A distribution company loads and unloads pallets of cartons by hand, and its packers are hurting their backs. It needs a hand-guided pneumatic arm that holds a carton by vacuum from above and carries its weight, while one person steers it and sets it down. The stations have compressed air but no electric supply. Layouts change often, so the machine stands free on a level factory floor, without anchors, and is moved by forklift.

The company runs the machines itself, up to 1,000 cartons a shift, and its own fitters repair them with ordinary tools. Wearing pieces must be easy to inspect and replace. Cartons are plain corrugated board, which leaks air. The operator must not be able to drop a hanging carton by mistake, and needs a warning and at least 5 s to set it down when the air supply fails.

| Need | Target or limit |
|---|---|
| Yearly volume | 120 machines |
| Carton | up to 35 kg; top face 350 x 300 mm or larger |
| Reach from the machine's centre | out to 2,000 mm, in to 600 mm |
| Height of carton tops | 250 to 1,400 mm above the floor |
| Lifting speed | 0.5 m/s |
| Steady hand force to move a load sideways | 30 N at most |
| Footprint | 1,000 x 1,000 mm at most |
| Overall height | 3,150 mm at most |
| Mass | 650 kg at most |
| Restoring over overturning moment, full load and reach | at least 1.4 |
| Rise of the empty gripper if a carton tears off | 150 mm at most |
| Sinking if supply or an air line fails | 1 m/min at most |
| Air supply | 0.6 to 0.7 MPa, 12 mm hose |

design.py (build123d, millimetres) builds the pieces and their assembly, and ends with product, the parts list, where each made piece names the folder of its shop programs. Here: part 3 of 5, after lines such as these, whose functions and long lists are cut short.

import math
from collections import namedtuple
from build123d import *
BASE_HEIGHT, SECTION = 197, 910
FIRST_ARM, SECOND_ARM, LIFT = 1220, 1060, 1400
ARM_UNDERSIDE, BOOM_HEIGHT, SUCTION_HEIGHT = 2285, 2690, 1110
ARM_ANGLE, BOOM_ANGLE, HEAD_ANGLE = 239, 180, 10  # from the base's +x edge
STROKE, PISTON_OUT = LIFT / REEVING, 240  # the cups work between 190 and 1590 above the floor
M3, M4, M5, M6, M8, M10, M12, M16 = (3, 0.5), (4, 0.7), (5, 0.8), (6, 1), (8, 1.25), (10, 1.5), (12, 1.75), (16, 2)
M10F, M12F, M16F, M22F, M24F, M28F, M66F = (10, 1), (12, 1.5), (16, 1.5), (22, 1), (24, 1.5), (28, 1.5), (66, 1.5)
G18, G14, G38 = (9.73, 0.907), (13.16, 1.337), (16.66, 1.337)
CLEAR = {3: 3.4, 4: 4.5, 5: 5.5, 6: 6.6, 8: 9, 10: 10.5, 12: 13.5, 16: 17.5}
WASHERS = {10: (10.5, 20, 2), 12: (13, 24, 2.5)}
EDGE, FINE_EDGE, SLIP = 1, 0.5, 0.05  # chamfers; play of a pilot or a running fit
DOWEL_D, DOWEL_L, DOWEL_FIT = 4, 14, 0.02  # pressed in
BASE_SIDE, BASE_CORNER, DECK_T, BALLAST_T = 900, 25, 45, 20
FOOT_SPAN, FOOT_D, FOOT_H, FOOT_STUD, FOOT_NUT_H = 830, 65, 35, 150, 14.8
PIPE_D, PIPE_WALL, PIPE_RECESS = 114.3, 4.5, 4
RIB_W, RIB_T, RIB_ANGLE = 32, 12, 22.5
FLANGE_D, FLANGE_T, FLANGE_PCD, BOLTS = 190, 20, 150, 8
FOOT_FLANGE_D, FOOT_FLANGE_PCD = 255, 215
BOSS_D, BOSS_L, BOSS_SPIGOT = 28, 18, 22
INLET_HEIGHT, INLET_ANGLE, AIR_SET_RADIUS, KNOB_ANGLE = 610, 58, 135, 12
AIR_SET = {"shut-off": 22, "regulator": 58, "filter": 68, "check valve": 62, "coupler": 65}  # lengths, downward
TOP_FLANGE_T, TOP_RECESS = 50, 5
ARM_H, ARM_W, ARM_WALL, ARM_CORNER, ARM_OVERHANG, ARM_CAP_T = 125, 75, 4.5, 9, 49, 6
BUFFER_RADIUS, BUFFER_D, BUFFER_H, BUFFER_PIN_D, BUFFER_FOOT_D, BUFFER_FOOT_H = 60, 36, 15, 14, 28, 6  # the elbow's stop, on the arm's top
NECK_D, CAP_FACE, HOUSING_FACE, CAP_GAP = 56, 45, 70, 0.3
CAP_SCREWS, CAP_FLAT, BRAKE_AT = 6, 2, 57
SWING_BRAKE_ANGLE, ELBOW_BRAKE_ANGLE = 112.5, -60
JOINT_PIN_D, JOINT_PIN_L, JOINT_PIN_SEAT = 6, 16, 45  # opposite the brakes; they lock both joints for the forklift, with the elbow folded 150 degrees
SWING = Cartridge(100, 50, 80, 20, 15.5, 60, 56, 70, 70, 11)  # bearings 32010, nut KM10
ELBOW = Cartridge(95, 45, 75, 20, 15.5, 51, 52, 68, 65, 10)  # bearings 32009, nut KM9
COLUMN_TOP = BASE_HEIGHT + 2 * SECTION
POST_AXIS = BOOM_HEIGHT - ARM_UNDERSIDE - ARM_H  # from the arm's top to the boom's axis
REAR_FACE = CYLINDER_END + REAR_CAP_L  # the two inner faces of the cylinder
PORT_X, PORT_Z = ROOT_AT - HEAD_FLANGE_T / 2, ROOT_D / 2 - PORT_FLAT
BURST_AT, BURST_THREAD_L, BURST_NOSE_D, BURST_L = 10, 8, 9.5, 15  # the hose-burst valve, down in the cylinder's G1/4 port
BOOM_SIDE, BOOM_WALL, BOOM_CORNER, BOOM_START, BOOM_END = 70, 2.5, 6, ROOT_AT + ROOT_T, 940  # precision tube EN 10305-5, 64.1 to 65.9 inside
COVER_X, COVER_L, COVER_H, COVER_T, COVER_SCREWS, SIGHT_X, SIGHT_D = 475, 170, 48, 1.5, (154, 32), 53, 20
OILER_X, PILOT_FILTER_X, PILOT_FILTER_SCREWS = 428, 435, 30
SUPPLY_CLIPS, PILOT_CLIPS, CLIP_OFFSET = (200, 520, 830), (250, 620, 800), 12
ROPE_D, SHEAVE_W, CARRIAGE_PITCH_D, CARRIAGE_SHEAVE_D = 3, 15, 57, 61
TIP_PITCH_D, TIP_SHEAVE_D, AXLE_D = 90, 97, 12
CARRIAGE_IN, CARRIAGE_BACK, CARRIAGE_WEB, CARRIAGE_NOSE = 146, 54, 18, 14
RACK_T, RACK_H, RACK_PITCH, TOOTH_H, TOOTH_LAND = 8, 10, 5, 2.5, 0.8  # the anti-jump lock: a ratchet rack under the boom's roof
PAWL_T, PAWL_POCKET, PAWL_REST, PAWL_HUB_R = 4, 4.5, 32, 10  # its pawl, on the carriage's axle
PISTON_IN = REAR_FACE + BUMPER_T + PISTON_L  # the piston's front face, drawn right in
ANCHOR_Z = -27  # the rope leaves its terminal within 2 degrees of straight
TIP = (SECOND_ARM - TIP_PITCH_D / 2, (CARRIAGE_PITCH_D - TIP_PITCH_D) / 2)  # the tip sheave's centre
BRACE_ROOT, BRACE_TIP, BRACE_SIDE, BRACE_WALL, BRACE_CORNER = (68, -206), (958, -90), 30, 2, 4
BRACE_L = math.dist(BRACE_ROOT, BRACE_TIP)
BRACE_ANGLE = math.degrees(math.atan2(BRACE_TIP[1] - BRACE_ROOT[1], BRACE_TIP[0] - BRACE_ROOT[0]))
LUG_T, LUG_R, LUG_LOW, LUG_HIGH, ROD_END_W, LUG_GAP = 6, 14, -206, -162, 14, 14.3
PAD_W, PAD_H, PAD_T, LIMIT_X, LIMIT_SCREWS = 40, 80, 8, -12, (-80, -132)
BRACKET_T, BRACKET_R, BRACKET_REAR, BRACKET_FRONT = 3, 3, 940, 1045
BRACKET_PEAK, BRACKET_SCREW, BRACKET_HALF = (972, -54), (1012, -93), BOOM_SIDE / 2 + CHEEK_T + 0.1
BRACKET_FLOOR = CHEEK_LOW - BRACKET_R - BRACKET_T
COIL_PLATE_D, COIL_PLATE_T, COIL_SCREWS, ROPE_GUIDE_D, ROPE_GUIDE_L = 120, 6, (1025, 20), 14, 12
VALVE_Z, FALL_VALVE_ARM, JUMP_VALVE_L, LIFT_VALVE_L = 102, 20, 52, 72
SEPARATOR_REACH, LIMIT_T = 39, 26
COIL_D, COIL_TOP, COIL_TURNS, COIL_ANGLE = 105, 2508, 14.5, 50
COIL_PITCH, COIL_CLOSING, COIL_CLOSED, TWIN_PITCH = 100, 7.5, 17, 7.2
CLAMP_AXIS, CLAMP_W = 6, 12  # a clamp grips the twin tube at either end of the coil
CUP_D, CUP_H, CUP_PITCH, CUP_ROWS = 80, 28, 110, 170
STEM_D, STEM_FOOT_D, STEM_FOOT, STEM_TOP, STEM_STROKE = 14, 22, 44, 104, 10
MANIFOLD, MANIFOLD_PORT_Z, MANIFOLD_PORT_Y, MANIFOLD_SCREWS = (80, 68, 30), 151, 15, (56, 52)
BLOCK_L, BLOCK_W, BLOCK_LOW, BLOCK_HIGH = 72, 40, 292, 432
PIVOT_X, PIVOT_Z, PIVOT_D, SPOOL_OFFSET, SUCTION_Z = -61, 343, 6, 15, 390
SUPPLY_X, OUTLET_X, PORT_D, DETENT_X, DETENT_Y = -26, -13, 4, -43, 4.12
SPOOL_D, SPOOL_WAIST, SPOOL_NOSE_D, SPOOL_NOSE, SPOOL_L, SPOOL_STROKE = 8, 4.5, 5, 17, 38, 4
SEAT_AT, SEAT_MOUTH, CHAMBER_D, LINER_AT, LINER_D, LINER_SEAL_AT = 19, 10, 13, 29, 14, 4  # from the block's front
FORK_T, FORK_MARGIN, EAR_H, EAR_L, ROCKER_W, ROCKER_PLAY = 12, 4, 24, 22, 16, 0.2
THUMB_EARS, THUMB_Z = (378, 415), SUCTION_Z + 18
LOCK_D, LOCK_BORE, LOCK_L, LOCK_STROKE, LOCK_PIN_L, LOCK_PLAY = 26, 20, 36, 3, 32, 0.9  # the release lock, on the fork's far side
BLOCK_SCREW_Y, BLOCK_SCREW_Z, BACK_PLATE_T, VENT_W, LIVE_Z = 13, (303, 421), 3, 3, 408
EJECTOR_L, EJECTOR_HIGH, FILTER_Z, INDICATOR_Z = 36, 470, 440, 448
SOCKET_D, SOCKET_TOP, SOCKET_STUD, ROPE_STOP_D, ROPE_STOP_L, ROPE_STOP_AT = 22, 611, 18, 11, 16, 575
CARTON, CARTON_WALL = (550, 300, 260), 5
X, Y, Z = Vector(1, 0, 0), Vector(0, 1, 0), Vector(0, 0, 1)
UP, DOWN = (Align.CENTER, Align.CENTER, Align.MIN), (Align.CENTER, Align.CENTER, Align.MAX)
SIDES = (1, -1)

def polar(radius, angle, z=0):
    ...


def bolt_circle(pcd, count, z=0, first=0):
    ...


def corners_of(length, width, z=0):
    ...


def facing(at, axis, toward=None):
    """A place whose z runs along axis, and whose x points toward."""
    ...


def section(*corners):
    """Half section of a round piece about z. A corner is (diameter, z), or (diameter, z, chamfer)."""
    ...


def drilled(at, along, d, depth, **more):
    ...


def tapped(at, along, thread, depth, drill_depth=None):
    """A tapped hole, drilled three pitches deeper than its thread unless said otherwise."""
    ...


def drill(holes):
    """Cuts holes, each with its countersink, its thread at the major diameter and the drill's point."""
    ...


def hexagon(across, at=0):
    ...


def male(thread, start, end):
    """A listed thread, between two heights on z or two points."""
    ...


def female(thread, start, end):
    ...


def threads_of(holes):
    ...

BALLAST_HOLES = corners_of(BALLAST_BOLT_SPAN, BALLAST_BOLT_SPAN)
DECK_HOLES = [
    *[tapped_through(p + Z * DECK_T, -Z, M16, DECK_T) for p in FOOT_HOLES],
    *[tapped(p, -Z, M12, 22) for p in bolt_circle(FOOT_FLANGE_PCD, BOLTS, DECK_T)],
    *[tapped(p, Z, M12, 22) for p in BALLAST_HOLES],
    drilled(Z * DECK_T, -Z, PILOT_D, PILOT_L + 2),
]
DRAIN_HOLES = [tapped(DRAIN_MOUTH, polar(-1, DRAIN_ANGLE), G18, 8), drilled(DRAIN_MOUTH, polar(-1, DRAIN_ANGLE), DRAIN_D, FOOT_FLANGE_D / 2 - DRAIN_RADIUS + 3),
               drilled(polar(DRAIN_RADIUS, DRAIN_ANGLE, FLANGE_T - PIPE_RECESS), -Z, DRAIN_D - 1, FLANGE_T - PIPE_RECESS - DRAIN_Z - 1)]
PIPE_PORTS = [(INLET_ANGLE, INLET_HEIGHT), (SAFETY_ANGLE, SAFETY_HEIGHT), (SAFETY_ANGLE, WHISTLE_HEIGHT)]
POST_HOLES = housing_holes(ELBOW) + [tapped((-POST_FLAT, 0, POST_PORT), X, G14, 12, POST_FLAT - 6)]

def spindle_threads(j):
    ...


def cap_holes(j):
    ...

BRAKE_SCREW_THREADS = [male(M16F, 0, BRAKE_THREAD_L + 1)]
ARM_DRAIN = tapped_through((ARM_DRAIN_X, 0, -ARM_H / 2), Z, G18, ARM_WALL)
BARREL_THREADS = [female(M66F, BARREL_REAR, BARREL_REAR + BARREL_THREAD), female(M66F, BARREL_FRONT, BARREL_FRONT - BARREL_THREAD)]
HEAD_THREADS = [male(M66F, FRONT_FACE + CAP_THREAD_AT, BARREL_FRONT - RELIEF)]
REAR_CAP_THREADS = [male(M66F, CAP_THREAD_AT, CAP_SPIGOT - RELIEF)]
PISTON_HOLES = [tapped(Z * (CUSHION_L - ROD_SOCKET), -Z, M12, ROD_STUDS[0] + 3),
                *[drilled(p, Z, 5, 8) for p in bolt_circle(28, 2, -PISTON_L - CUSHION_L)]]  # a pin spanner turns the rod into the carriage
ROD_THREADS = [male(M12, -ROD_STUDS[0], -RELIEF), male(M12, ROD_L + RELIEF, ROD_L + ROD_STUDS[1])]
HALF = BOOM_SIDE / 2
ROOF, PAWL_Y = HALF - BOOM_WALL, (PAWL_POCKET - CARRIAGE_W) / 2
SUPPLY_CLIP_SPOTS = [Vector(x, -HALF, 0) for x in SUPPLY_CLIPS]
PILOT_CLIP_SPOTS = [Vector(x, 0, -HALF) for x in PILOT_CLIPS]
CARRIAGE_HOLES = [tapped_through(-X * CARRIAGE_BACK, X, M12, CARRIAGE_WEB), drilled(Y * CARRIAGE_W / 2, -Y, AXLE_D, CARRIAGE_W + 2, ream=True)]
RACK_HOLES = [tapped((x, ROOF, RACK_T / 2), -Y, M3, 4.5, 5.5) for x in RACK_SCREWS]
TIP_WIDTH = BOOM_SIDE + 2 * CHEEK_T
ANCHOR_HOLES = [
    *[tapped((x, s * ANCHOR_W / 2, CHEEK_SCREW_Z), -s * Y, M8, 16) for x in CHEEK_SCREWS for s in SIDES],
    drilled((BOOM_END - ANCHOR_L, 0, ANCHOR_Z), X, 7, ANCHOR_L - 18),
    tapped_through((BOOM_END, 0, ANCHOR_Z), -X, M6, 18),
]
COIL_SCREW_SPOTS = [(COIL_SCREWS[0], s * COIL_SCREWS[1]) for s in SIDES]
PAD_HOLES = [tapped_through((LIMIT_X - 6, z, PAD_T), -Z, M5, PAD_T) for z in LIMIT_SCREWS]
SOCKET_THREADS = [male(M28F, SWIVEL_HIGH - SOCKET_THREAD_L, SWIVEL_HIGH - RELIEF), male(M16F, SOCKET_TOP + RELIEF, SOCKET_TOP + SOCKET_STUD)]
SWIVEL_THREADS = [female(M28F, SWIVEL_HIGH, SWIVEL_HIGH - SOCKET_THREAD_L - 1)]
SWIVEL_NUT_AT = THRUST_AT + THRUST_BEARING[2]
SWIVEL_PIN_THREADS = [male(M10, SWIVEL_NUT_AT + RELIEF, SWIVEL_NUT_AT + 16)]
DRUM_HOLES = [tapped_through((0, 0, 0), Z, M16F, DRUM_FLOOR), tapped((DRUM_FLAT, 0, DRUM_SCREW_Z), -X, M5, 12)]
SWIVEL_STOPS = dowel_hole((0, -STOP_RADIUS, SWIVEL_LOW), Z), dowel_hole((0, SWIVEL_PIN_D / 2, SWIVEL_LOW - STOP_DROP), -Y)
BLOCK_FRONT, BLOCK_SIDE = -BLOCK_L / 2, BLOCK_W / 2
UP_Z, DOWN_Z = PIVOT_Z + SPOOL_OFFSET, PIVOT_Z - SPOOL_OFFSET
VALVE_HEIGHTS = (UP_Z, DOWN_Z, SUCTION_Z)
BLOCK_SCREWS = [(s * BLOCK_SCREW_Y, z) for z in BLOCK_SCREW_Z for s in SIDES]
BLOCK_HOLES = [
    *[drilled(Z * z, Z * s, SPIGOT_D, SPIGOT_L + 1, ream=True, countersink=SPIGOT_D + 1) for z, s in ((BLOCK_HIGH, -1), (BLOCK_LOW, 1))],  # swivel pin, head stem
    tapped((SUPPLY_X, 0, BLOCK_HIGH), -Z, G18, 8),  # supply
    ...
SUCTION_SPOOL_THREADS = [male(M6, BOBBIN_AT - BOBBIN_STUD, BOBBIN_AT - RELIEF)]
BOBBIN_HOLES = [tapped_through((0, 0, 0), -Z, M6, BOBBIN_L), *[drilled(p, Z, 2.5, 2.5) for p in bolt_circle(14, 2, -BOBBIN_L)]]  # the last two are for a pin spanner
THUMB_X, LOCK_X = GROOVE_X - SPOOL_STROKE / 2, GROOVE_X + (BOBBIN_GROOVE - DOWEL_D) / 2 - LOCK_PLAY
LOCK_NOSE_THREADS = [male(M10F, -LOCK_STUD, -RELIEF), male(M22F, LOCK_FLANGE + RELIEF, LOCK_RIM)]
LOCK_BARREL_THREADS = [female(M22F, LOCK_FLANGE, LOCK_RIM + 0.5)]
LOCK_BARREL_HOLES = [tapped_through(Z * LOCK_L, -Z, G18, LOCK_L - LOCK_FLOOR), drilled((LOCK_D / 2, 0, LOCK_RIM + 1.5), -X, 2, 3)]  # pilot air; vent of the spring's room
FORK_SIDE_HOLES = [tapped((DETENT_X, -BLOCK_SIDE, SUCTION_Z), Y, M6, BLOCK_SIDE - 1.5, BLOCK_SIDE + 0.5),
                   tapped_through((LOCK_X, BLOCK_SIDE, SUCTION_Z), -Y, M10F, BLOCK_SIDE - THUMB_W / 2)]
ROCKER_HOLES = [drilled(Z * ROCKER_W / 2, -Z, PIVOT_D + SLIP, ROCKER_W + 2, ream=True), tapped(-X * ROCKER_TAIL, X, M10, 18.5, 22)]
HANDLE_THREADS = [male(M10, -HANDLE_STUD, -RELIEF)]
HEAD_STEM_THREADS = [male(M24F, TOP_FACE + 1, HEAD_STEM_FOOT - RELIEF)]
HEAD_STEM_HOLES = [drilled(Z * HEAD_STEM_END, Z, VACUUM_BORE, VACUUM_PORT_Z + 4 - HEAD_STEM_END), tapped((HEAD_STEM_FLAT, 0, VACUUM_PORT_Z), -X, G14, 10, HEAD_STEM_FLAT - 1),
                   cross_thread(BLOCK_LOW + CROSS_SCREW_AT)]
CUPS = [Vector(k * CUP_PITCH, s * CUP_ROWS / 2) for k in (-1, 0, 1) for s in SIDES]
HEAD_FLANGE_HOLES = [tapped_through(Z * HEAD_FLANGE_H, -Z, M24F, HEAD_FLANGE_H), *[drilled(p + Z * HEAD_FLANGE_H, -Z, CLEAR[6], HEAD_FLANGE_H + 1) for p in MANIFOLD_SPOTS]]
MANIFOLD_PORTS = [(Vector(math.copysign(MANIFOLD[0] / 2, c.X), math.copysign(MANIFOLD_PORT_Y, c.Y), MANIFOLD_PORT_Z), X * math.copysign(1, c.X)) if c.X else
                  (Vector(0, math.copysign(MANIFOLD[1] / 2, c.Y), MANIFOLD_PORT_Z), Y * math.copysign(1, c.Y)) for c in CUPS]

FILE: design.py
def make_rod_end():
    """The bolt runs along y, the stud along x."""
    with BuildPart() as eye:
        with Locations(facing((0, 0, 0), Y)):
            Cylinder(14, 10.5)
            Cylinder(7.5, ROD_END_W)
        with Locations(facing(X * 12, X)):
            Cylinder(M10[0] / 2, 36, align=UP)
        with Locations(facing((0, 0, 0), Y)):
            Cylinder(5, ROD_END_W, mode=Mode.SUBTRACT)
    return eye.part


def make_brace_cap():
    """z = 0 is the tube's end."""
    inside = BRACE_SIDE - 2 * BRACE_WALL
    with BuildPart() as insert:
        with BuildSketch():
            RectangleRounded(BRACE_SIDE, BRACE_SIDE, BRACE_CORNER)
        extrude(amount=2.5)
        with BuildSketch():
            RectangleRounded(inside + 0.06, inside + 0.06, BRACE_CORNER - BRACE_WALL)
            Rectangle(inside - 4, inside - 4, mode=Mode.SUBTRACT)
        extrude(amount=-8)
    return insert.part


def make_rope_terminal():
    """z = 0 is the anchor block's front face."""
    with BuildPart() as terminal:
        revolve(section((0, 10), (M6[0], 10, FINE_EDGE), (M6[0], -22), (6.4, -22), (6.4, -52, FINE_EDGE), (ROPE_D + 0.2, -52), (ROPE_D + 0.2, -26), (0, -26)))
    return terminal.part


def make_suction_cup():
    """z = 0 is the lip. Its G1/4 spigot is bonded in."""
    with BuildPart() as cup:
        revolve(section((0, 6.5), (0.66 * CUP_D, 6.5), (CUP_D, 0), (CUP_D, 1), (0.73 * CUP_D, 9.3), (20, 15), (20, CUP_H - 6), (G14[0], CUP_H - 6), (G14[0], CUP_H + 9.5, 0.8), (0, CUP_H + 9.5)))
        extrude(hexagon(17, CUP_H), -6)
        Hole(3)
    return cup.part


def make_joint_pin():
    """Drawn withdrawn, at rest in its notch. Let go, the pin springs out by 6 into the spindle's neck."""
    with BuildPart() as plunger:
        revolve(section((0, -JOINT_PIN_L), (M12F[0], -JOINT_PIN_L, FINE_EDGE), (M12F[0], 12), (25, 12, EDGE), (25, 30, 3), (0, 30)))
        extrude(hexagon(14), 6)
    return plunger.part


def make_detent_body():
    with BuildPart() as body:
        revolve(section((3.56, 0), (M6[0], 0, FINE_EDGE), (M6[0], -15, FINE_EDGE), (0, -15), (0, -9), (3.56, -9)))
        extrude(hexagon(3, -15), 2.4, mode=Mode.SUBTRACT)
    return body.part


def make_detent_ball():
    with BuildPart() as ball:
        with Locations((0, 0, -0.75)):
            Sphere(1.75)
    return ball.part


def make_sight_plug():
    with BuildPart() as plug:
        revolve(section((0, 1.5), (SIGHT_D + 4, 1.5, EDGE), (SIGHT_D + 4, 0), (SIGHT_D, 0), (SIGHT_D, -COVER_T), (SIGHT_D + 0.6, -COVER_T - 0.2),
                        (SIGHT_D - 0.5, -4.4), (SIGHT_D - 1.6, -4.4), (SIGHT_D - 1.6, 0), (0, 0)))
        with PolarLocations(SIGHT_D / 2, 8):
            Box(5, 2.5, 5, align=DOWN, mode=Mode.SUBTRACT)
    return plug.part


def make_rope_oiler():
    with BuildPart() as oiler:
        revolve(section((2, -BOOM_WALL), (M6[0], -BOOM_WALL, FINE_EDGE), (M6[0], 0), (11, 0), (11, 5), (20, 8), (20, 18), (22, 18), (22, 22, EDGE), (0, 22), (0, 19), (17, 19), (17, 9), (2, 6)))
        extrude(hexagon(12), 4)
    return oiler.part


CLIP_T = 2.5


def p_clip(tube):
    """The screw stands at the origin, the tube runs along x beside it."""
    with BuildPart() as clip:
        with BuildSketch(Plane.YZ):
            with Locations((CLIP_OFFSET, tube / 2 + 1.2)):
                Circle(tube / 2 + 1.2)
            with Locations((-5, 0)):
                Rectangle(CLIP_OFFSET + 5, CLIP_T, align=Align.MIN)
            with Locations((CLIP_OFFSET, tube / 2 + 1.2)):
                Circle(tube / 2 + 0.1, mode=Mode.SUBTRACT)
        extrude(amount=5, both=True)
        drill([drilled((0, 0, 0), Z, CLEAR[3], CLIP_T + 1)])
    return clip.part


CLAMPED = {6: CLIP_OFFSET, 8: CLIP_OFFSET + TWIN_PITCH}  # from the clamp's screw to each tube


def make_coil_clamp():
    """The screw stands at the origin, the twin tube runs along x beside it."""
    middle = CLIP_OFFSET + TWIN_PITCH / 2
    with BuildPart() as clamp:
        with BuildSketch(Plane.YZ):
            with Locations((-CLAMP_W / 2, 0)):
                Rectangle(middle + CLAMP_W / 2, CLIP_T, align=Align.MIN)
            with Locations((middle, CLAMP_AXIS)):
                SlotCenterToCenter(TWIN_PITCH, 2 * CLAMP_AXIS)
                Rectangle(TWIN_PITCH, 2, mode=Mode.SUBTRACT)
            for tube, y in CLAMPED.items():
                with Locations((y, CLAMP_AXIS)):
                    Circle(tube / 2, mode=Mode.SUBTRACT)
        extrude(amount=CLAMP_W / 2, both=True)
        drill([drilled((0, 0, 0), Z, CLEAR[5], CLIP_T + 1)])
    return clamp.part


# ================================================================ Air fittings and valves, as sold. z = 0 is the seat of the male thread
NIPPLE = {M5: 4, G18: 6, G14: 8, G38: 9}  # length of a male thread
FITTING_L, ELBOW_H, ELBOW_REACH, TUBE_DEPTH = 21, 14, 22, 14


def nipple(thread):
    return [(thread[0], 0), (thread[0], -NIPPLE[thread], 0.6)]


def nipple_thread(thread):
    return male(thread, 0, -NIPPLE[thread])


def port(at, into, thread):
    return tapped(at, into, thread, NIPPLE[thread] + 2, NIPPLE[thread] + 3)


def tube_socket(tube, mouth):
    """Barrel, release collar and the tube's seat."""
    return [(tube + 6, mouth - 3, FINE_EDGE), (tube + 2, mouth - 3), (tube + 2, mouth - 1.5), (tube + 4, mouth - 1.5), (tube + 4, mouth), (tube + 0.2, mouth), (tube + 0.2, mouth - TUBE_DEPTH)]


def push_in_fitting(thread, tube):
    bore = tube - 2
    with BuildPart() as fitting:
        extrude(hexagon(tube + 7), 5)
        revolve(section((0, -NIPPLE[thread]), *nipple(thread)[::-1], (tube + 6, 0), *tube_socket(tube, FITTING_L), (0, FITTING_L - TUBE_DEPTH)))
        Hole(bore / 2)
    return fitting.part


def push_in_elbow(thread, tube, outlets=(X,)):
    """The tube leaves along x; a tee has a second outlet."""
    with BuildPart() as elbow:
        extrude(hexagon(tube + 7), 5)
        revolve(section((0, -NIPPLE[thread]), *nipple(thread)[::-1], (tube + 6.6, 0), (tube + 6.6, ELBOW_H + tube / 2 + 3.5, 2), (0, ELBOW_H + tube / 2 + 3.5)))
        for out in outlets:
            revolve(facing(Z * ELBOW_H, out) * section((0, 0), (tube + 6, 0), *tube_socket(tube, ELBOW_REACH), (0, ELBOW_REACH - TUBE_DEPTH)), Axis(Z * ELBOW_H, out))
        drill([drilled(-Z * NIPPLE[thread], Z, tube - 2, NIPPLE[thread] + ELBOW_H + 1), *[drilled(out * ELBOW_REACH + Z * ELBOW_H, -out, tube - 2.4, ELBOW_REACH) for out in outlets]])
    return elbow.part


def make_speed_controller():
    """An elbow with a needle in its stem."""
    with BuildPart() as valve:
        add(push_in_elbow(G18, 6))
        revolve(section((0, ELBOW_H + 6), (5, ELBOW_H + 6), (5, ELBOW_H + 12), (9, ELBOW_H + 12), (9, ELBOW_H + 18, FINE_EDGE), (0, ELBOW_H + 18)))
        extrude(hexagon(8, ELBOW_H + 6.5), 2.5)  # lock nut
    return valve.part


def silencer(thread, d, length):
    with BuildPart() as piece:
        revolve(section((0.5 * thread[0], -NIPPLE[thread]), *nipple(thread)[::-1], (d, 0, FINE_EDGE), (d, length, 0.08 * d), (0, length), (0, length - 2), (0.5 * thread[0], length - 2)))
    return piece.part


def gauge(d):
    """Back entry; the dial looks along z."""
    top = 6 + 0.45 * d
    with BuildPart() as case:
        revolve(section((0, -NIPPLE[G18]), *nipple(G18)[::-1], (12, 0), (12, 6), (d, 6, EDGE), (d, top, FINE_EDGE), (d - 3, top), (d - 3, top - 3), (0, top - 3)))
        extrude(hexagon(14), 5)
        with Locations(Location((0, 0, top - 3), (0, 0, 40))):
            Box(0.4 * d, 1.2, 1, align=(Align.MIN, Align.CENTER, Align.MIN))  # pointer
    return case.part


def make_drain_cock():
    """Drawn shut."""
    with BuildPart() as cock:
        revolve(section((5, -NIPPLE[G18]), *nipple(G18)[::-1], (10, 0), (10, 11, EDGE), (5, 11), (5, 19), (0, 19), (0, 2), (5, 2)))
        extrude(hexagon(12), 6)
        with Locations((0, 0, 13)):
            Box(2, 16, 7, align=UP)
    return cock.part


def column_valve(*outline):
    """A unit that stands on a boss of the column; drawn shut."""
    with BuildPart() as unit:
        revolve(section((8, -NIPPLE[G38]), *nipple(G38)[::-1], *outline, (0, outline[-1][1]), (0, 4), (8, 4)))
        extrude(hexagon(22), 8)
    return unit.part


def make_safety_valve():
    return column_valve((20, 0), (20, 36, 2), (6, 36), (6, 40), (16, 40), (16, 46, EDGE))


def make_warning_whistle():
    return column_valve((20, 0), (20, 10), (32, 10, 2), (32, 30, 2), (12, 30), (12, 50, EDGE))


SHUT_OFF_REACH, SHUT_OFF_SIDE = AIR_SET_RADIUS - PIPE_D / 2 - BOSS_L, 19
SHUT_OFF_PORTS = [port((AIR_SET["shut-off"], 0, SHUT_OFF_REACH), -X, G38), port((0, -SHUT_OFF_SIDE, SHUT_OFF_REACH), Y, G18)]


def make_shut_off_valve():
    """An angle body; x points down to the inlet. The gauge's port lies on the column's side of the seat."""
    with BuildPart() as valve:
        revolve(section((0, -NIPPLE[G38]), *nipple(G38)[::-1], (22, 0), (22, SHUT_OFF_REACH), (0, SHUT_OFF_REACH)))
        extrude(hexagon(24), 10)
        with Locations(facing(Z * SHUT_OFF_REACH, X)):
            Cylinder(17, 2 * AIR_SET["shut-off"])
        chamfer(valve.edges().filter_by(GeomType.CIRCLE).sort_by(Axis.X)[0], 7)
        knob = section((0, -SHUT_OFF_SIDE), (18, -SHUT_OFF_SIDE), (18, SHUT_OFF_SIDE), (28, SHUT_OFF_SIDE), (28, SHUT_OFF_SIDE + 14, 2), (0, SHUT_OFF_SIDE + 14))
        revolve(facing(Z * SHUT_OFF_REACH, Y) * knob, Axis(Z * SHUT_OFF_REACH, Y))  # it takes a padlock
        drill([*SHUT_OFF_PORTS, drilled(SHUT_OFF_PORTS[0].at, -X, 10, AIR_SET["shut-off"] + 4), drilled(SHUT_OFF_PORTS[1].at, Y, 3, SHUT_OFF_SIDE),
               drilled(-Z * NIPPLE[G38], Z, 9, SHUT_OFF_REACH + NIPPLE[G38])])
    return valve.part


def line_threads(name):
    return [nipple_thread(G38), female(G38, AIR_SET[name], AIR_SET[name] - NIPPLE[G38] - 2)]


def line_unit(name, *outline):
    """A unit of the air set, male at the top and female at the bottom."""
    length = AIR_SET[name]
    with BuildPart() as unit:
        revolve(section((0, -NIPPLE[G38]), *nipple(G38)[::-1], (22, 0), *outline, (22, length), (0, length)))
        extrude(hexagon(24), 7)
        extrude(hexagon(24, length), -7)
        drill([port(Z * length, -Z, G38)])
        Hole(5)
    return unit.part


REGULATOR_SIDE = 42


def make_regulator():
    with BuildPart() as body:
        add(line_unit("regulator"))
        with Locations((0, 0, AIR_SET["regulator"] / 2)):
            Box(REGULATOR_SIDE, REGULATOR_SIDE, REGULATOR_SIDE)
        drill([port(Z * AIR_SET["regulator"], -Z, G38)])
        Hole(5)
    return body.part


def make_regulator_knob():
    with BuildPart() as knob:
        revolve(section((0, 0), (36, 0), (40, 14), (54, 14, 2), (54, 42, 5), (0, 42)))
        with Locations((0, 0, 14)), PolarLocations(29, 12):
            Cylinder(4, 30, align=UP, mode=Mode.SUBTRACT)
    return knob.part


def make_line_filter():
    return line_unit("filter", (22, 8), (38, 8, 3), (38, 58, 3), (22, 58))


def make_check_valve():
    return line_unit("check valve", (22, 14), (30, 14, 2), (30, 42, 2), (22, 42))


def make_hose_coupler():
    length = AIR_SET["coupler"]
    with BuildPart() as coupler:
        revolve(section((0, -NIPPLE[G38]), *nipple(G38)[::-1], (20, 0), (20, 18), (27, 18, EDGE), (27, 42, EDGE), (18, 42), (18, length, EDGE), (12.4, length), (12.4, length - 18), (0, length - 18)))
        extrude(hexagon(24), 7)
        Hole(4.5)
    return coupler.part


SEPARATOR_PORTS = [port((0, 0, SEPARATOR_REACH + 25), -Z, G18), *[port((0, 20, SEPARATOR_REACH + s * 12), -Y, G18) for s in SIDES]]


def make_mist_separator():
    """x points down along the bowl."""
    with BuildPart() as unit:
        revolve(section((0, -NIPPLE[G14]), *nipple(G14)[::-1], (18, 0), (18, SEPARATOR_REACH), (0, SEPARATOR_REACH)))
        extrude(hexagon(19, 2), 10)  # union nut
        with Locations((3, 0, SEPARATOR_REACH)):
            Box(34, 40, 50)
        bowl = section((0, 0), (34, 0), (34, 44, EDGE), (27, 44), (27, 102, 5), (12, 102), (12, 124, EDGE), (0, 124))
        revolve(facing(Z * SEPARATOR_REACH, X) * bowl, Axis(Z * SEPARATOR_REACH, X))
        drill([*SEPARATOR_PORTS, *[drilled(h.at, h.along, 6, 20) for h in SEPARATOR_PORTS[1:]]])
        Hole(3.5)
    return unit.part


FALL_VALVE_H = VALVE_Z - PORT_Z
FALL_VALVE_PORTS = [port((FALL_VALVE_ARM, 0, FALL_VALVE_H), -X, G14), port((0, 10, FALL_VALVE_H - 12), -Y, G18)]

def make_fall_valve():
    with BuildPart() as valve:
        revolve(section((0, -NIPPLE[G14]), *nipple(G14)[::-1], (15, 0), (15, FALL_VALVE_H), (0, FALL_VALVE_H)))
        extrude(hexagon(17), 6)
        with Locations((FALL_VALVE_ARM - 17, 0, FALL_VALVE_H - 5)):
            Box(34, 20, 30)
        revolve(facing((-14, 0, FALL_VALVE_H), -X) * section((0, 0), (18, 0), (18, 8), (8, 14), (0, 14)), Axis(Z * FALL_VALVE_H, X))  # bleed screw
        drill([*FALL_VALVE_PORTS, drilled(FALL_VALVE_PORTS[0].at, -X, 7, FALL_VALVE_ARM + 2), drilled(-Z * NIPPLE[G14], Z, 6, FALL_VALVE_H + NIPPLE[G14])])
    return valve.part


def make_burst_valve():
    """Its nose points into the cylinder. A rush of air out of the cylinder shuts it, and the load then sinks through its bleed."""
    with BuildPart() as valve:
        revolve(section((0, -BURST_L), (BURST_NOSE_D, -BURST_L, FINE_EDGE), (BURST_NOSE_D, -BURST_THREAD_L), (G14[0], -BURST_THREAD_L, 0.6), (G14[0], 0, 0.6), (0, 0)))
        extrude(hexagon(6), -4, mode=Mode.SUBTRACT)
        Hole(2.5)
    return valve.part


def make_jump_valve():
    with BuildPart() as valve:
        far = JUMP_VALVE_L + NIPPLE[G14]
        revolve(section((0, -NIPPLE[G14]), *nipple(G14)[::-1], (19, 0), (19, JUMP_VALVE_L), (G14[0], JUMP_VALVE_L), (G14[0], far, 0.6), (0, far)))
        extrude(hexagon(27, 10), 24)
        with Locations(facing((0, 0, 22), Y)):
            Cylinder(6, 27, align=UP)  # trip setting
        Hole(3.5)
    return valve.part


LIFT_VALVE_PORTS = [port((0, 0, 0), Z, G14), port((0, 0, LIFT_VALVE_L), -Z, G18), port((22, 8, LIFT_VALVE_L / 2), -X, G18)]


def make_lift_booster():
    """Outlet at z = 0, inlet at the far end, pilot port at the side; y is up."""
    with BuildPart() as valve:
        with BuildSketch():
            with Locations((0, -4)):
                RectangleRounded(44, 48, 5)
        extrude(amount=LIFT_VALVE_L)
        revolve(facing((0, 20, LIFT_VALVE_L / 2), Y) * section((0, 0), (58, 0), (58, 8, 2), (34, 16), (0, 16)), Axis(Z * LIFT_VALVE_L / 2, Y))  # diaphragm bonnet
        drill([*LIFT_VALVE_PORTS, drilled((0, 0, 0), Z, 7, LIFT_VALVE_L)])
    return valve.part


LIMIT_PORTS = [port((LIMIT_X + 18, -62, LIMIT_T / 2), -X, G18), port((LIMIT_X - 18, -106, LIMIT_T / 2), X, G18)]


def make_limit_valve():
    """Drawn as its pad is: x along the boom, y up."""
    with BuildPart() as valve:
        with BuildSketch():
            with Locations((LIMIT_X, -76)):
                RectangleRounded(36, 144, 4)
        extrude(amount=LIMIT_T)
        with Locations((LIMIT_X, -92, 0)):
            Box(40, 3, 3, align=UP, mode=Mode.SUBTRACT)  # joint of spring case and body
        drill([*LIMIT_PORTS, *[drilled((h.at.X, h.at.Y, 0), Z, CLEAR[5], LIMIT_T + 1) for h in PAD_HOLES]])
    return valve.part


PILOT_FILTER_H, PILOT_FILTER_L, PILOT_FILTER_TUBE = 22.5, 86, (-CLIP_OFFSET, 9)


def make_pilot_filter():
    """z points away from the boom; the tube runs along x."""
    with BuildPart() as unit:
        with Locations((0, -7, 0)):
            Box(46, 26, PILOT_FILTER_H, align=UP)
        with Locations(facing((0, *PILOT_FILTER_TUBE), X)):
            Cylinder(6.5, PILOT_FILTER_L)
            Cylinder(3.1, PILOT_FILTER_L, mode=Mode.SUBTRACT)
        with Locations((0, PILOT_FILTER_TUBE[0], PILOT_FILTER_H)):
            Cylinder(6, 13, align=UP)
        drill([drilled(X * s * PILOT_FILTER_SCREWS / 2, Z, CLEAR[3], PILOT_FILTER_H + 1) for s in SIDES])
    return unit.part


EJECTOR_BACK = BLOCK_L / 2 + BACK_PLATE_T
EJECTOR_X = EJECTOR_BACK + EJECTOR_L / 2
EJECTOR_PORTS = [port((EJECTOR_X, -BLOCK_SIDE, SUCTION_Z), Y, G18), port((EJECTOR_X, -BLOCK_SIDE, INDICATOR_Z), Y, G18),
                 port((EJECTOR_X, 0, EJECTOR_HIGH), -Z, G38), port((EJECTOR_BACK + EJECTOR_L, 0, FILTER_Z), -X, G14), port((EJECTOR_X, -BLOCK_SIDE, LIVE_Z), Y, G18)]
FILTER_REACH, FILTER_L = 24, 125


def make_ejector():
    low = BLOCK_LOW + FORK_MARGIN
    with BuildPart() as body:
        with BuildSketch(Plane.XY.offset(low)):
            with Locations((EJECTOR_X, 0)):
                RectangleRounded(EJECTOR_L, BLOCK_W, 3)
        extrude(amount=EJECTOR_HIGH - low)
        with Locations((EJECTOR_X, BLOCK_SIDE + 12, low + 20)):
            Cylinder(15, 90, align=UP)  # blow-off reservoir
        drill([*EJECTOR_PORTS, *[drilled((EJECTOR_BACK, y, z), X, CLEAR[4], EJECTOR_L + 1) for y, z in BLOCK_SCREWS]])
    return body.part


def make_vacuum_filter():
    """x points down to the tube's socket."""
    with BuildPart() as unit:
        revolve(section((0, -NIPPLE[G14]), *nipple(G14)[::-1], (18, 0), (18, FILTER_REACH), (0, FILTER_REACH)))
        bowl = section((0, -14), (30, -14, 3), (30, FILTER_L - 25, 3), (16, FILTER_L - 25), *tube_socket(10, FILTER_L), (8, FILTER_L - TUBE_DEPTH), (8, FILTER_L - 30), (24, FILTER_L - 30), (24, -8), (0, -8))
        revolve(facing(Z * FILTER_REACH, X) * bowl, Axis(Z * FILTER_REACH, X))
        drill([drilled(-Z * NIPPLE[G14], Z, 8, FILTER_REACH + NIPPLE[G14])])
    return unit.part


# ================================================================ The work
def make_carton():
    """Its lid lies on z = 0, where the vacuum holds it against the cups."""
    with BuildPart() as carton:
        Box(*CARTON, align=DOWN)
        with Locations((0, 0, -CARTON_WALL)):
            Box(*[side - 2 * CARTON_WALL for side in CARTON], align=DOWN, mode=Mode.SUBTRACT)
    return carton.part


# ================================================================ Where the pieces stand
def high(z):
    return Pos(0, 0, z)


def point(frame, *at):
    return list((frame * Pos(*at)).position)


def way(frame, *along):
    return list(((frame * Pos(*along)).position - frame.position).normalized())


def seat(hole, toward=None):
    """The place of a screw or fitting at the mouth of a hole."""
    return facing(hole.at, -hole.along, toward)


def side_view(y):
    """Plates that are drawn as the boom is seen from the side."""
    return BOOM * facing(Y * y, -Y, X)


FLIP, WORLD = Rot(180, 0, 0), Location()
DECK_Z, COLUMN_JOINT = BASE_HEIGHT - DECK_T, BASE_HEIGHT + SECTION
BALLAST_Z, WASHER_T = DECK_Z - BALLAST_T, WASHERS[12][2]
RIB_ANGLES = [RIB_ANGLE + 90 * k for k in range(4)]
BOSSES = INLET, SAFETY, WHISTLE = [facing(polar(PIPE_D / 2, a, z), polar(1, a), -Z) for a, z in PIPE_PORTS]
SHUT_OFF, DRAIN = INLET * high(BOSS_L), high(BASE_HEIGHT) * seat(DRAIN_HOLES[0], -Z)
LINE = {name: facing(polar(AIR_SET_RADIUS, INLET_ANGLE, INLET_HEIGHT - sum(list(AIR_SET.values())[:k])), -Z, polar(1, KNOB_ANGLE)) for k, name in enumerate(AIR_SET)}
BOLT_HEADS = [  # the faces that the column's washers lie on
    *[Pos(p + Z * BALLAST_Z) * FLIP for p in BALLAST_HOLES],
    *[Pos(p) for p in bolt_circle(FOOT_FLANGE_PCD, BOLTS, BASE_HEIGHT + FLANGE_T)],
]
JOINT_HEADS, TOP_HEADS = [[Pos(p) for p in bolt_circle(FLANGE_PCD, BOLTS, z)] for z in (COLUMN_JOINT + FLANGE_T, COLUMN_TOP + TOP_FLANGE_T)]
BOLT_ENDS = [Pos(p) * FLIP for z in (COLUMN_JOINT, COLUMN_TOP) for p in bolt_circle(FLANGE_PCD, BOLTS, z - FLANGE_T)]

ARM = high(ARM_UNDERSIDE + ARM_H / 2) * Rot(0, 0, ARM_ANGLE)
BOOM = Pos(polar(FIRST_ARM, ARM_ANGLE, BOOM_HEIGHT)) * Rot(0, 0, BOOM_ANGLE)
POST, CYLINDER = BOOM * high(-POST_AXIS), BOOM * facing((0, 0, 0), X, Y)
SPINDLES = SWING_SPINDLE, ELBOW_SPINDLE = ARM * high(-ARM_H / 2) * FLIP, ARM * Pos(FIRST_ARM, 0, ARM_H / 2)
CAPS = SWING_CAP, ELBOW_CAP = high(ARM_UNDERSIDE) * Rot(0, 0, SWING_BRAKE_ANGLE) * FLIP, POST * Rot(0, 0, ELBOW_BRAKE_ANGLE)
BUFFER = ARM * Pos(FIRST_ARM - BUFFER_RADIUS, 0, ARM_H / 2)
BRAKES = [p * facing((NECK_D / 2, 0, BRAKE_AT), X, Y) for p in CAPS]
JOINT_PINS = [p * facing((-JOINT_PIN_SEAT, 0, BRAKE_AT), -X, Y) for p in CAPS]

REAR_CAP, PISTON = CYLINDER * high(REAR_FACE) * FLIP, CYLINDER * high(PISTON_IN + PISTON_OUT)
CARRIAGE_X = CARRIAGE_IN + PISTON_OUT
AXLES = CARRIAGE_AXLE, TIP_AXLE = BOOM * facing(X * CARRIAGE_X, Y, X), BOOM * facing((TIP[0], 0, TIP[1]), Y, X)
PAWL, RACK = side_view(PAWL_Y + PAWL_T / 2) * Pos(CARRIAGE_X), side_view(PAWL_Y + RACK_T / 2)
ROLLER_SIDES, TIP_SIDES = (CARRIAGE_AXLE, CARRIAGE_AXLE * FLIP), (TIP_AXLE, TIP_AXLE * FLIP)
BRACE = BOOM * Pos(BRACE_ROOT[0], 0, BRACE_ROOT[1]) * Rot(0, -BRACE_ANGLE, 0)
BRACE_PINS = [(BRACE, LUG_GAP / 2 + LUG_T), (BRACE * Pos(BRACE_L), BRACKET_HALF + BRACKET_T)]
COVER, ANCHOR = BOOM * facing((COVER_X, HALF, 0), Y, X), BOOM * facing((BOOM_END, 0, ANCHOR_Z), X)
COIL_PLATE = BOOM * Pos(SECOND_ARM, 0, BRACKET_FLOOR - COIL_PLATE_T)
PAD = BOOM * facing(Y * ELBOW.outside / 2, Y, -X)
LIMIT_VALVE, SEPARATOR = PAD * high(PAD_T), POST * seat(POST_HOLES[-1], -Z)
FALL_VALVE = BOOM * facing((PORT_X, 0, PORT_Z), Z, -X)
BURST_VALVE = FALL_VALVE * high(-BURST_AT)
JUMP_VALVE = BOOM * facing((PORT_X - FALL_VALVE_ARM, 0, VALVE_Z), -X, -Y)
LIFT_VALVE, PILOT_FILTER = JUMP_VALVE * high(JUMP_VALVE_L), BOOM * facing((PILOT_FILTER_X, 0, -HALF), -Z, X)
SUPPLY_CLIP_PLACES = [BOOM * facing(p, -Y, -X) for p in SUPPLY_CLIP_SPOTS]
PILOT_CLIP_PLACES = [BOOM * facing(p, -Z, -X) for p in PILOT_CLIP_SPOTS]

HEAD = Pos(point(BOOM, SECOND_ARM, 0, SUCTION_HEIGHT - BOOM_HEIGHT)) * Rot(0, 0, HEAD_ANGLE)
SPOOLS = [HEAD * facing((BLOCK_FRONT + x, 0, z), X) for x, z in ((0, UP_Z), (0, DOWN_Z), (SPOOL_STROKE, SUCTION_Z))]
PIVOT, DETENT = HEAD * Pos(PIVOT_X, 0, PIVOT_Z), HEAD * facing((DETENT_X, -DETENT_Y, SUCTION_Z), Y)
THUMB, LOCK = HEAD * Pos(THUMB_X, 0, THUMB_Z), HEAD * facing((LOCK_X, BLOCK_SIDE, SUCTION_Z), Y, X)
SPEED_CONTROLLER, PILOT_TEE = HEAD * facing((OUTLET_X, BLOCK_SIDE, PIVOT_Z), Y, -X), LOCK * facing(Z * LOCK_L, Z, -Y)
DRUM = HEAD * high(SOCKET_TOP) * Rot(0, 0, COIL_ANGLE - 360 * COIL_TURNS - HEAD_ANGLE)
COIL_CLAMPS = BOOM * facing((BRACKET_SCREW[0], -BRACKET_HALF - BRACKET_T, BRACKET_SCREW[1]), -Y, Z), DRUM * seat(DRUM_HOLES[1], Y)
STOP_DOWELS = [HEAD * seat(h) * high(-DOWEL_L / 2) for h in SWIVEL_STOPS]
FILTER = HEAD * seat(EJECTOR_PORTS[3], -Z)
STEMS = [HEAD * Pos(c) for c in CUPS]
LINERS = [HEAD * facing((BLOCK_FRONT, 0, z), X) * high(LINER_AT) for z in VALVE_HEIGHTS]

COVER_SCREW_PLACES = [*[COVER * Pos(p) for p in corners_of(*COVER_SCREWS, COVER_T)], *[p * high(CLIP_T) for p in SUPPLY_CLIP_PLACES + PILOT_CLIP_PLACES]]
BRACKET_SCREW_PLACES = [facing((BRACKET_SCREW[0], BRACKET_HALF + BRACKET_T, BRACKET_SCREW[1]), Y), *[Pos(*p, BRACKET_FLOOR + BRACKET_T) for p in COIL_SCREW_SPOTS]]
AXLE_WASHERS = TIP_SIDES[1] * high(TIP_WIDTH / 2), HEAD * high(SWIVEL_NUT_AT)
LOCKING_NUTS = [AXLE_WASHERS[0] * high(WASHERS[10][2]), *[p * facing(-Y * half, -Y) for p, half in BRACE_PINS], AXLE_WASHERS[1] * high(WASHERS[10][2])]

# Push-in fittings, by thread and tube; each list runs from the elbow post to the head, but the booster's inlet comes last among the large ones
SMALL_FITTINGS = [SEPARATOR * seat(SEPARATOR_PORTS[1]), *[LIMIT_VALVE * seat(h) for h in LIMIT_PORTS], *[HEAD * facing(at, out) for at, out in MANIFOLD_PORTS]]
LARGE_FITTINGS = [SEPARATOR * seat(SEPARATOR_PORTS[0]), SEPARATOR * seat(SEPARATOR_PORTS[2]), HEAD * Pos(SUPPLY_X, 0, BLOCK_HIGH), LIFT_VALVE * seat(LIFT_VALVE_PORTS[1])]
ELBOW_FITTINGS = [
    FALL_VALVE * seat(FALL_VALVE_PORTS[1], X), LIFT_VALVE * seat(LIFT_VALVE_PORTS[2], -Y),
    HEAD * facing((OUTLET_X, -BLOCK_SIDE, SUCTION_Z), -Y, X), HEAD * seat(EJECTOR_PORTS[0], -X), HEAD * facing((SUPPLY_X, -BLOCK_SIDE, LIVE_Z), -Y, X), HEAD * seat(EJECTOR_PORTS[4], -X),
    *[stem * facing(Z * STEM_TOP, Z, Y * math.copysign(1, -c.Y if c.X else c.Y)) for stem, c in zip(STEMS, CUPS)],
]
VACUUM_FITTING = HEAD * seat(HEAD_STEM_HOLES[1])


# ================================================================ Rope and air tubes
def run(body, frame, *stations):
    """Each station is a point and the heading there."""
    return [[body, point(frame, *at), way(frame, *heading)] for at, heading in stations]


def leaves(body, fitting, elbow=False):
    """A tube from its seat in a push-in fitting out to the collar."""
    axis, mouth = (fitting * facing(Z * ELBOW_H, X), ELBOW_REACH) if elbow else (fitting, FITTING_L)
    return run(body, axis, (Z * (mouth - TUBE_DEPTH + 1), Z), (Z * (mouth + 2), Z))


def backward(stations):
    return [[body, at, [-v for v in heading]] for body, at, heading in stations[::-1]]


def enters(*fitting):
    return backward(leaves(*fitting))


def round_sheave(body, centre, pitch_d, angles):
    """Clockwise, as the boom is seen with its tip to the right."""
    return run(body, side_view(0), *[(Vector(centre) + polar(pitch_d / 2, a), polar(1, a - 90)) for a in angles])


def coil(drop):
    """One tube of the twin coil, at four stations a turn. Its turns close up under their own weight."""
    stations, z = [], COIL_TOP - drop
    for k in range(round(4 * COIL_TURNS)):
        angle, pitch = COIL_ANGLE - 90 * k, max(COIL_PITCH - COIL_CLOSING * (k // 4), COIL_CLOSED)
        heading = polar(math.pi * COIL_D, angle - 90, -pitch) - Z * (math.pi * COIL_D if k == 0 else 0)
        stations += run("boom" if k < 8 else "hook", Pos(HEAD.position.X, HEAD.position.Y), (polar(COIL_D / 2, angle, z), heading))
        z -= pitch / 4
    return stations


def clipped(places, tube):
    return [station for clip in places for station in run("boom", clip, *[((x, CLIP_OFFSET, tube / 2 + 1.2), -X) for x in (8, -8)])]


def clamped_coil(tube, drop):
    """From the clamp at the boom's tip, round the coil, and through the clamp on the drum."""
    upper, lower = [run(body, clamp, *[((s * CLAMP_W / 2, CLAMPED[tube], CLAMP_AXIS), -X) for s in SIDES]) for body, clamp in zip(("boom", "hook"), COIL_CLAMPS)]
    return upper + coil(drop) + lower


def tube(d, finish, *runs):
    return {"d": d, "finish": finish, "through": [station for stations in runs for station in stations]}


def cup_tube(k, cup):
    """From the manifold to a cup's stem, with a bow that takes the stem's travel."""
    side, level = math.copysign(1, cup.Y), (MANIFOLD_PORT_Z + STEM_TOP + ELBOW_H) / 2
    bow = [((0, side * 112, MANIFOLD_PORT_Z + 2), Y * side), ((0, side * 134, level), -Z)]
    if cup.X:
        bow = [((0.87 * cup.X, side * 22, level + 6), (cup.X / CUP_PITCH, side, -0.9))]
    return tube(6, BLACK, leaves("head", SMALL_FITTINGS[3 + k]), run("head", HEAD, *bow), enters(f"cup {k + 1}", ELBOW_FITTINGS[6 + k], True))


BLACK, PILOT = "black plastic", "#9cb8d0 plastic"
# Air. There is no electric part.
# Supply, dried shop air at 0.6 to 0.7 MPa: hose, coupler, check valve, filter, regulator at 0.5 MPa, shut-off, column, swing spindle, arm, elbow spindle, mist separator.
# Column and arm are the reservoir. The gauge shows their pressure, the shut-off vents them, the safety valve guards them, and the whistle sounds when they run down.
# Lift: separator, 8 mm tube, booster, excess-flow valve, fall-prevention valve, hose-burst valve, rod side of the cylinder. The other side breathes through the vent.
# Safety: a 6 mm tube holds the fall-prevention valve open while there is pressure at the separator. When the pawl has caught a jump, the excess-flow valve keeps fresh air out.
# If a tube breaks while the separator still has pressure, the hose-burst valve shuts and the load sinks through its bleed; it opens again when the cylinder is refilled.
# Grip: separator, 8 mm tube down the coil, valve block. The lever fills or vents the 6 mm pilot tube through the speed controller on the block, so nothing runs on.
# The tube passes the release lock, and returns through the pilot filter and the load-limit valve to the booster. A small flow goes straight on through the booster's bypass;
# a large one opens its supply or its exhaust. With the lever let go, the air that is shut in holds the load.
# Vacuum: suction spool, 6 mm tube, ejector; cups, 6 mm tubes, manifold, head stem, 10 mm tube, filter, the ejector's non-return valve.
# A second 6 mm tube brings live air to the ejector's blow-off valve: it blows when the spool is shut, but not when the supply fails.
CABLES = [
    tube(ROPE_D, "steel", run("boom", ANCHOR, (Z * -27, -Z), (Z * -56, -Z)), round_sheave("piston", (CARRIAGE_X, 0), CARRIAGE_PITCH_D, range(270, 89, -45)),
         round_sheave("boom", TIP, TIP_PITCH_D, (90, 60, 30, 0)), run("boom", COIL_PLATE, (Z * (COIL_PLATE_T - ROPE_GUIDE_L), -Z)),
         run("hook", HEAD, (Z * (SOCKET_TOP + SOCKET_STUD), -Z), (Z * (ROPE_STOP_AT - ROPE_STOP_L), -Z))),
    tube(12, "black rubber", run("base", LINE["coupler"], *[(Z * (AIR_SET["coupler"] + z), Z) for z in (-17, 5)]),
         run("base", WORLD, ((97, 158, 232), (1, 0.6, -1)), ((250, 170, 205), (1, 0.6, 0)), ((342, 306, 207), (0.4, 1, 0.03)), ((423, 525, 215), (0.35, 1, 0)))),
    tube(8, BLACK, leaves("boom", LARGE_FITTINGS[0]),
         run("boom", BOOM, ((-195, -14, -66), (-1, -0.6, 0.1)), ((-215, -58, -12), (0.4, -0.1, 1)), ((-165, -28, 72), (0.5, 0.5, 1))), enters("boom", LARGE_FITTINGS[3])),
    tube(6, BLACK, leaves("boom", SMALL_FITTINGS[0]), run("boom", BOOM, ((-90, -88, -30), (0.3, -0.1, 1)), ((-10, -48, 62), (1, 0.5, 0.6))), enters("boom", ELBOW_FITTINGS[0], True)),
    tube(8, BLACK, leaves("boom", LARGE_FITTINGS[1]), run("boom", BOOM, ((-30, -82, -62), (1, 0, 0.15)), ((70, -70, -36), (1, 0.25, 0.25))), clipped(SUPPLY_CLIP_PLACES, 8),
         run("boom", BOOM, ((895, -54, -16), (1, -0.2, -0.1)), ((965, -55, -34), (1, 0.05, -0.7))), clamped_coil(8, 0),
         run("hook", HEAD, ((-68, -4, 618), (-0.25, 0.4, -1))), run("head", HEAD, ((-76, -2, 560), (0.1, -0.15, -1)), ((-42, -4, 504), (1, 0.1, -0.9))), enters("head", LARGE_FITTINGS[2])),
    tube(6, PILOT, run("boom", PILOT_FILTER, *[((PILOT_FILTER_L / 2 + x, *PILOT_FILTER_TUBE), X) for x in (-TUBE_DEPTH, 3)]), clipped(PILOT_CLIP_PLACES[1:], 6),
         run("boom", BOOM, ((875, -34, -48), (1, -0.7, -0.05)), ((970, -65, -42), (1, 0.1, -0.25))), clamped_coil(6, TWIN_PITCH),
         run("hook", HEAD, ((-46, 28, 636), (0.5, 0.85, -0.25))), run("head", HEAD, ((14, 62, 570), (0.3, 0.2, -1)), ((-14, 74, 486), (-1, 0, -1))), enters("head", PILOT_TEE, True)),
    tube(6, PILOT, leaves("head", PILOT_TEE * Rot(0, 0, 180), True), run("head", HEAD, ((LOCK_X + 1, BLOCK_SIDE + 32, PIVOT_Z + 1), -Y)), enters("head", SPEED_CONTROLLER, True)),
    tube(6, BLACK, run("boom", PILOT_FILTER, *[((x - PILOT_FILTER_L / 2, *PILOT_FILTER_TUBE), -X) for x in (TUBE_DEPTH, -3)]), backward(clipped(PILOT_CLIP_PLACES[:1], 6)),
         run("boom", BOOM, ((190, 16, -72), (-0.3, 0.2, -1)), ((135, 48, -122), (-1, 0.5, 0))), enters("boom", SMALL_FITTINGS[2])),
    tube(6, BLACK, leaves("boom", SMALL_FITTINGS[1]), run("boom", BOOM, ((-140, 38, -56), (-1, -0.8, 0.1)), ((-160, -30, -48), (0, -1, 0.4)), ((-105, -60, 25), (1, 0.1, 0.6))),
         enters("boom", ELBOW_FITTINGS[1], True)),
    *[tube(6, BLACK, leaves("head", ELBOW_FITTINGS[k], True), enters("head", ELBOW_FITTINGS[k + 1], True)) for k in (2, 4)],
    tube(10, BLACK, run("head", FILTER, *[((FILTER_L + x, 0, FILTER_REACH), X) for x in (1 - TUBE_DEPTH, 2)]), enters("head", VACUUM_FITTING)),
    *[cup_tube(k, cup) for k, cup in enumerate(CUPS)],
]


# ================================================================ Parts list
def made(name, material, finish, threads=(), **more):
    listed = {"threads": list(threads)} if threads else {}
    return {name: {"folder": name.lower().replace(" ", "_"), "material": material, "finish": finish, **listed, **more}}


def standard(name, size, **more):
    return {name: {"bought": size, **more}}


def bought(name, sold_as, material, finish, threads=(), **more):
    listed = {"threads": list(threads)} if threads else {}
    return {name: {"bought": sold_as, "material": material, "finish": finish, **listed, **more}}


def each(names, *more):
    return {name: entry for one in names.split(", ") for name, entry in made(one, *more).items()}


STEEL, BAR_STEEL, ALLOY, ALUMINIUM, STAINLESS = "mild steel S235", "steel C45", "alloy steel 42CrMo4", "aluminium 6061-T6", "stainless steel 304"
BRASS, ACETAL, SPRING_STEEL, NITRILE = "brass C360", "acetal (POM)", "spring steel", "rubber NBR"
BLUE, SILVER, YELLOW, ZINC, OXIDE = "#4272b4 paint", "#bcb8bc paint", "#e0a818 paint", "zinc steel", "blackened steel"
TAPER_BEARINGS = {"Swing": "taper roller bearing 32010, 50 x 80 x 20", "Elbow": "taper roller bearing 32009, 45 x 75 x 20"}
THRUST, SHEAVE_BEARING = "single-direction thrust bearing 51101", "sealed ball bearing 6001-2RS C3, 12 x 28 x 8"
REGULATOR, PLUNGER = "pressure regulator G3/8, 0.05 to 0.85 MPa, with knob", "ball plunger M6 x 15, socket, steel, 7 to 14 N, with thread lock"
PIECES = {
    **made("Deck", STEEL, BLUE, threads_of(DECK_HOLES)),
    **made("Foot flange", STEEL, BLUE, threads_of(DRAIN_HOLES)),
    **each("Ballast plate, Column flange, Lower pipe, Upper pipe, Column rib, Port boss, Top flange, Gusset, Swing housing", STEEL, BLUE),
    **each("Arm cap, Arm hub, Buffer pin, End plate, Elbow post, Cylinder sleeve, Sleeve flange, Brace lug, Stop horn, Valve pad, Brace tube, Brace plug, Brace eye", STEEL, BLUE),
    **made("Arm tube", "structural steel S355", BLUE, threads_of([ARM_DRAIN])),
    **made("Swing cap", STEEL, BLUE, threads_of(cap_holes(SWING))),
    **made("Elbow cap", STEEL, BLUE, threads_of(cap_holes(ELBOW))),
    **each("Air ferrule, Seal bush", BRASS, "brass"),
    **made("Swing spindle", ALLOY, OXIDE, spindle_threads(SWING)), **made("Elbow spindle", ALLOY, OXIDE, spindle_threads(ELBOW)),
    **each("Swing spacer, Elbow spacer, Carriage spacer, Tip spacer", STEEL, ZINC),
    **made("Brake screw", BAR_STEEL, ZINC, BRAKE_SCREW_THREADS),
    **made("Brake pad", "phenolic laminate", "brown plastic"),
    **each("Spool spring, Cup spring, Lock spring", SPRING_STEEL, OXIDE),
    **made("Sleeve collar", ACETAL, BLACK),
    **made("Cylinder barrel", ALUMINIUM, "aluminium", BARREL_THREADS),
    **made("Cylinder head", ALUMINIUM, "aluminium", HEAD_THREADS),
    **made("Rear cap", ALUMINIUM, "aluminium", REAR_CAP_THREADS),
    **made("Piston", ALUMINIUM, "aluminium", threads_of(PISTON_HOLES)),
    **made("Piston rod", "hardened shaft steel", "chrome", ROD_THREADS),
    **made("Piston bumper", NITRILE, "black rubber"),
    **each("Root plate, Boom tube", STEEL, SILVER),
    **made("Inspection cover", STAINLESS, "stainless steel"),
    **made("Carriage", ALUMINIUM, "aluminium", threads_of(CARRIAGE_HOLES)),
    **made("Jump rack", BAR_STEEL, OXIDE, threads_of(RACK_HOLES)), **made("Jump pawl", "wear steel 450 HB", OXIDE),
    **each("Carriage axle, Carriage sheave, Tip sheave, Tip axle, Rope keeper", BAR_STEEL, ZINC),
    **made("Carriage roller", ACETAL, "white plastic"), **made("Rope guide", ACETAL, "white plastic"),
    **made("Anchor block", ALUMINIUM, "aluminium", threads_of(ANCHOR_HOLES)),
    **each("Back plate, Lock piston", ALUMINIUM, "aluminium"),
    **made("Lever fork", ALUMINIUM, "aluminium", threads_of(FORK_SIDE_HOLES)),
    **made("Tip cheek", STEEL, "#8f9094 paint"),
    **each("Coil bracket, Coil plate", STEEL, YELLOW),
    **made("Rope socket", BAR_STEEL, OXIDE, SOCKET_THREADS),
    **made("Swivel barrel", BAR_STEEL, ZINC, SWIVEL_THREADS),
    **made("Swivel pin", BAR_STEEL, ZINC, SWIVEL_PIN_THREADS),
    **made("Coil drum", ACETAL, "#cfdccb plastic", threads_of(DRUM_HOLES)),
    **made("Valve block", ALUMINIUM, "#6868a8 paint", threads_of(BLOCK_HOLES)),
    **made("Lift spool", STAINLESS, "stainless steel"),
    **made("Suction spool", STAINLESS, "stainless steel", SUCTION_SPOOL_THREADS),
    **made("Spool liner", BRASS, "brass"),
    **made("Spool bobbin", "stainless steel 303", "stainless steel", threads_of(BOBBIN_HOLES)),
    **made("Thumb rocker", ALUMINIUM, "black paint"),
    **made("Lock nose", BRASS, "brass", LOCK_NOSE_THREADS),
    **made("Lock barrel", ALUMINIUM, "aluminium", LOCK_BARREL_THREADS + threads_of(LOCK_BARREL_HOLES)),
    **made("Rocker", ALUMINIUM, "aluminium", threads_of(ROCKER_HOLES)),
    **made("Lever handle", ALUMINIUM, "#55555a paint", HANDLE_THREADS),
    **made("Head stem", ALUMINIUM, "aluminium", HEAD_STEM_THREADS),
    **made("Head flange", ALUMINIUM, YELLOW, threads_of(HEAD_FLANGE_HOLES)),
    **made("Head post", ALUMINIUM, YELLOW),
    **made("Top plate", ALUMINIUM, "#38383c paint"),
    **each("Cup plate, Vacuum manifold", ALUMINIUM, "aluminium"),
    **each("Guard stay, Guard ring", STAINLESS, "stainless steel"),
    **made("Cup stem", BAR_STEEL, OXIDE), **made("Stem guide", BRASS, "brass"),

    **standard("Base bolt", "ISO4017 M12x40"), **standard("Column bolt", "ISO4017 M12x60"), **standard("Housing bolt", "ISO4017 M12x90"),
    **standard("Column washer", "ISO7089 M12"), **standard("Column nut", "ISO4032 M12"), **standard("Foot nut", "ISO4032 M16"),
    **standard("Cap screw", "ISO4762 M5x35"), **standard("End screw", "ISO10642 M6x20 with thread lock"), **standard("Hub dowel", "ISO2338 4x14"),

    **standard("Stop dowel", "ISO2338 4x14"), **standard("Rack screw", "ISO7380 M3x5 with thread lock"), **standard("Clamp screw", "ISO7380 M5x12 with thread lock"),
    **standard("Long screw", "ISO4762 M6x40 with thread lock"), **standard("Post screw", "ISO4762 M6x25 with thread lock"), **standard("Cross screw", "ISO4762 M6x25 with thread lock"),
    **standard("Root screw", "ISO4762 M8x40 with thread lock"), **standard("Cheek screw", "ISO4762 M8x20 with thread lock"), **standard("Bracket screw", "ISO7380 M5x8 with thread lock"),
    **standard("Keeper screw", "ISO7380 M5x12 with thread lock"), **standard("Collar screw", "ISO4026 M5x6 with thread lock"),
    **standard("Cover screw", "ISO7380 M3x5 with thread lock"), **standard("Filter screw", "ISO4762 M3x25"),
    **standard("Fork screw", "ISO4762 M4x20"), **standard("Ejector screw", "ISO4762 M4x50"), **standard("Gallery plug", "ISO4026 M5x6 with thread sealant"),
    **standard("Lug bolt", "ISO4017 M10x40"), **standard("Eye bolt", "ISO4017 M10x100"), **standard("Locking nut", "ISO7040 M10"),
    **standard("Axle washer", "ISO7089 M10"), **standard("Brace nut", "ISO4035 M10"), **standard("Terminal nut", "ISO4032 M6"),
    **standard("Lever pin", "ISO2338 6x40"),
    **standard("Ferrule seal", "ORING 26x2.5"), **standard("Shank seal", "ORING 41x2.5"), **standard("Tail seal", "ORING 20.5x2.5"),
    **standard("Barrel seal", "ORING 59x2.5"), **standard("Spool seal", "ORING 5.3x1.5"), **standard("Stem seal", "ORING 16x2.5"),
    **standard("Nose seal", "ORING 8x1.5"), **standard("Liner seal", "ORING 11.5x1.5"),
    **bought("Levelling foot", "steel levelling foot M16 x 150, base 65, 1000 kg", "steel", OXIDE, [male(M16, FOOT_H, FOOT_H + FOOT_STUD)]),
    **bought("Taper plug", "taper screw plug DIN906 R3/8, steel, hexagon socket 8", "steel", ZINC, [male(G38, 0, -10)]),
    **bought("Drain plug", "taper screw plug DIN906 R1/8, steel, hexagon socket 5", "steel", ZINC, [male(G18, 0, -8)]),
    **bought("Elbow buffer", "rubber buffer ring 14 x 36 x 15, 70 Shore A", NITRILE, "black rubber"),
    **bought("Lock pin", f"hardened dowel pin ISO 8734 {DOWEL_D} x {LOCK_PIN_L}", "hardened steel", "steel"),
    **bought("Lock seal", "low-friction pneumatic piston seal 14 x 20 x 4, nitrile u-cup", NITRILE, "black rubber"),
    **bought("Coil clamp", "rubber-lined P-clip for 8 + 6 twin tube, band 12 wide, M5", "steel", OXIDE, grams=7),
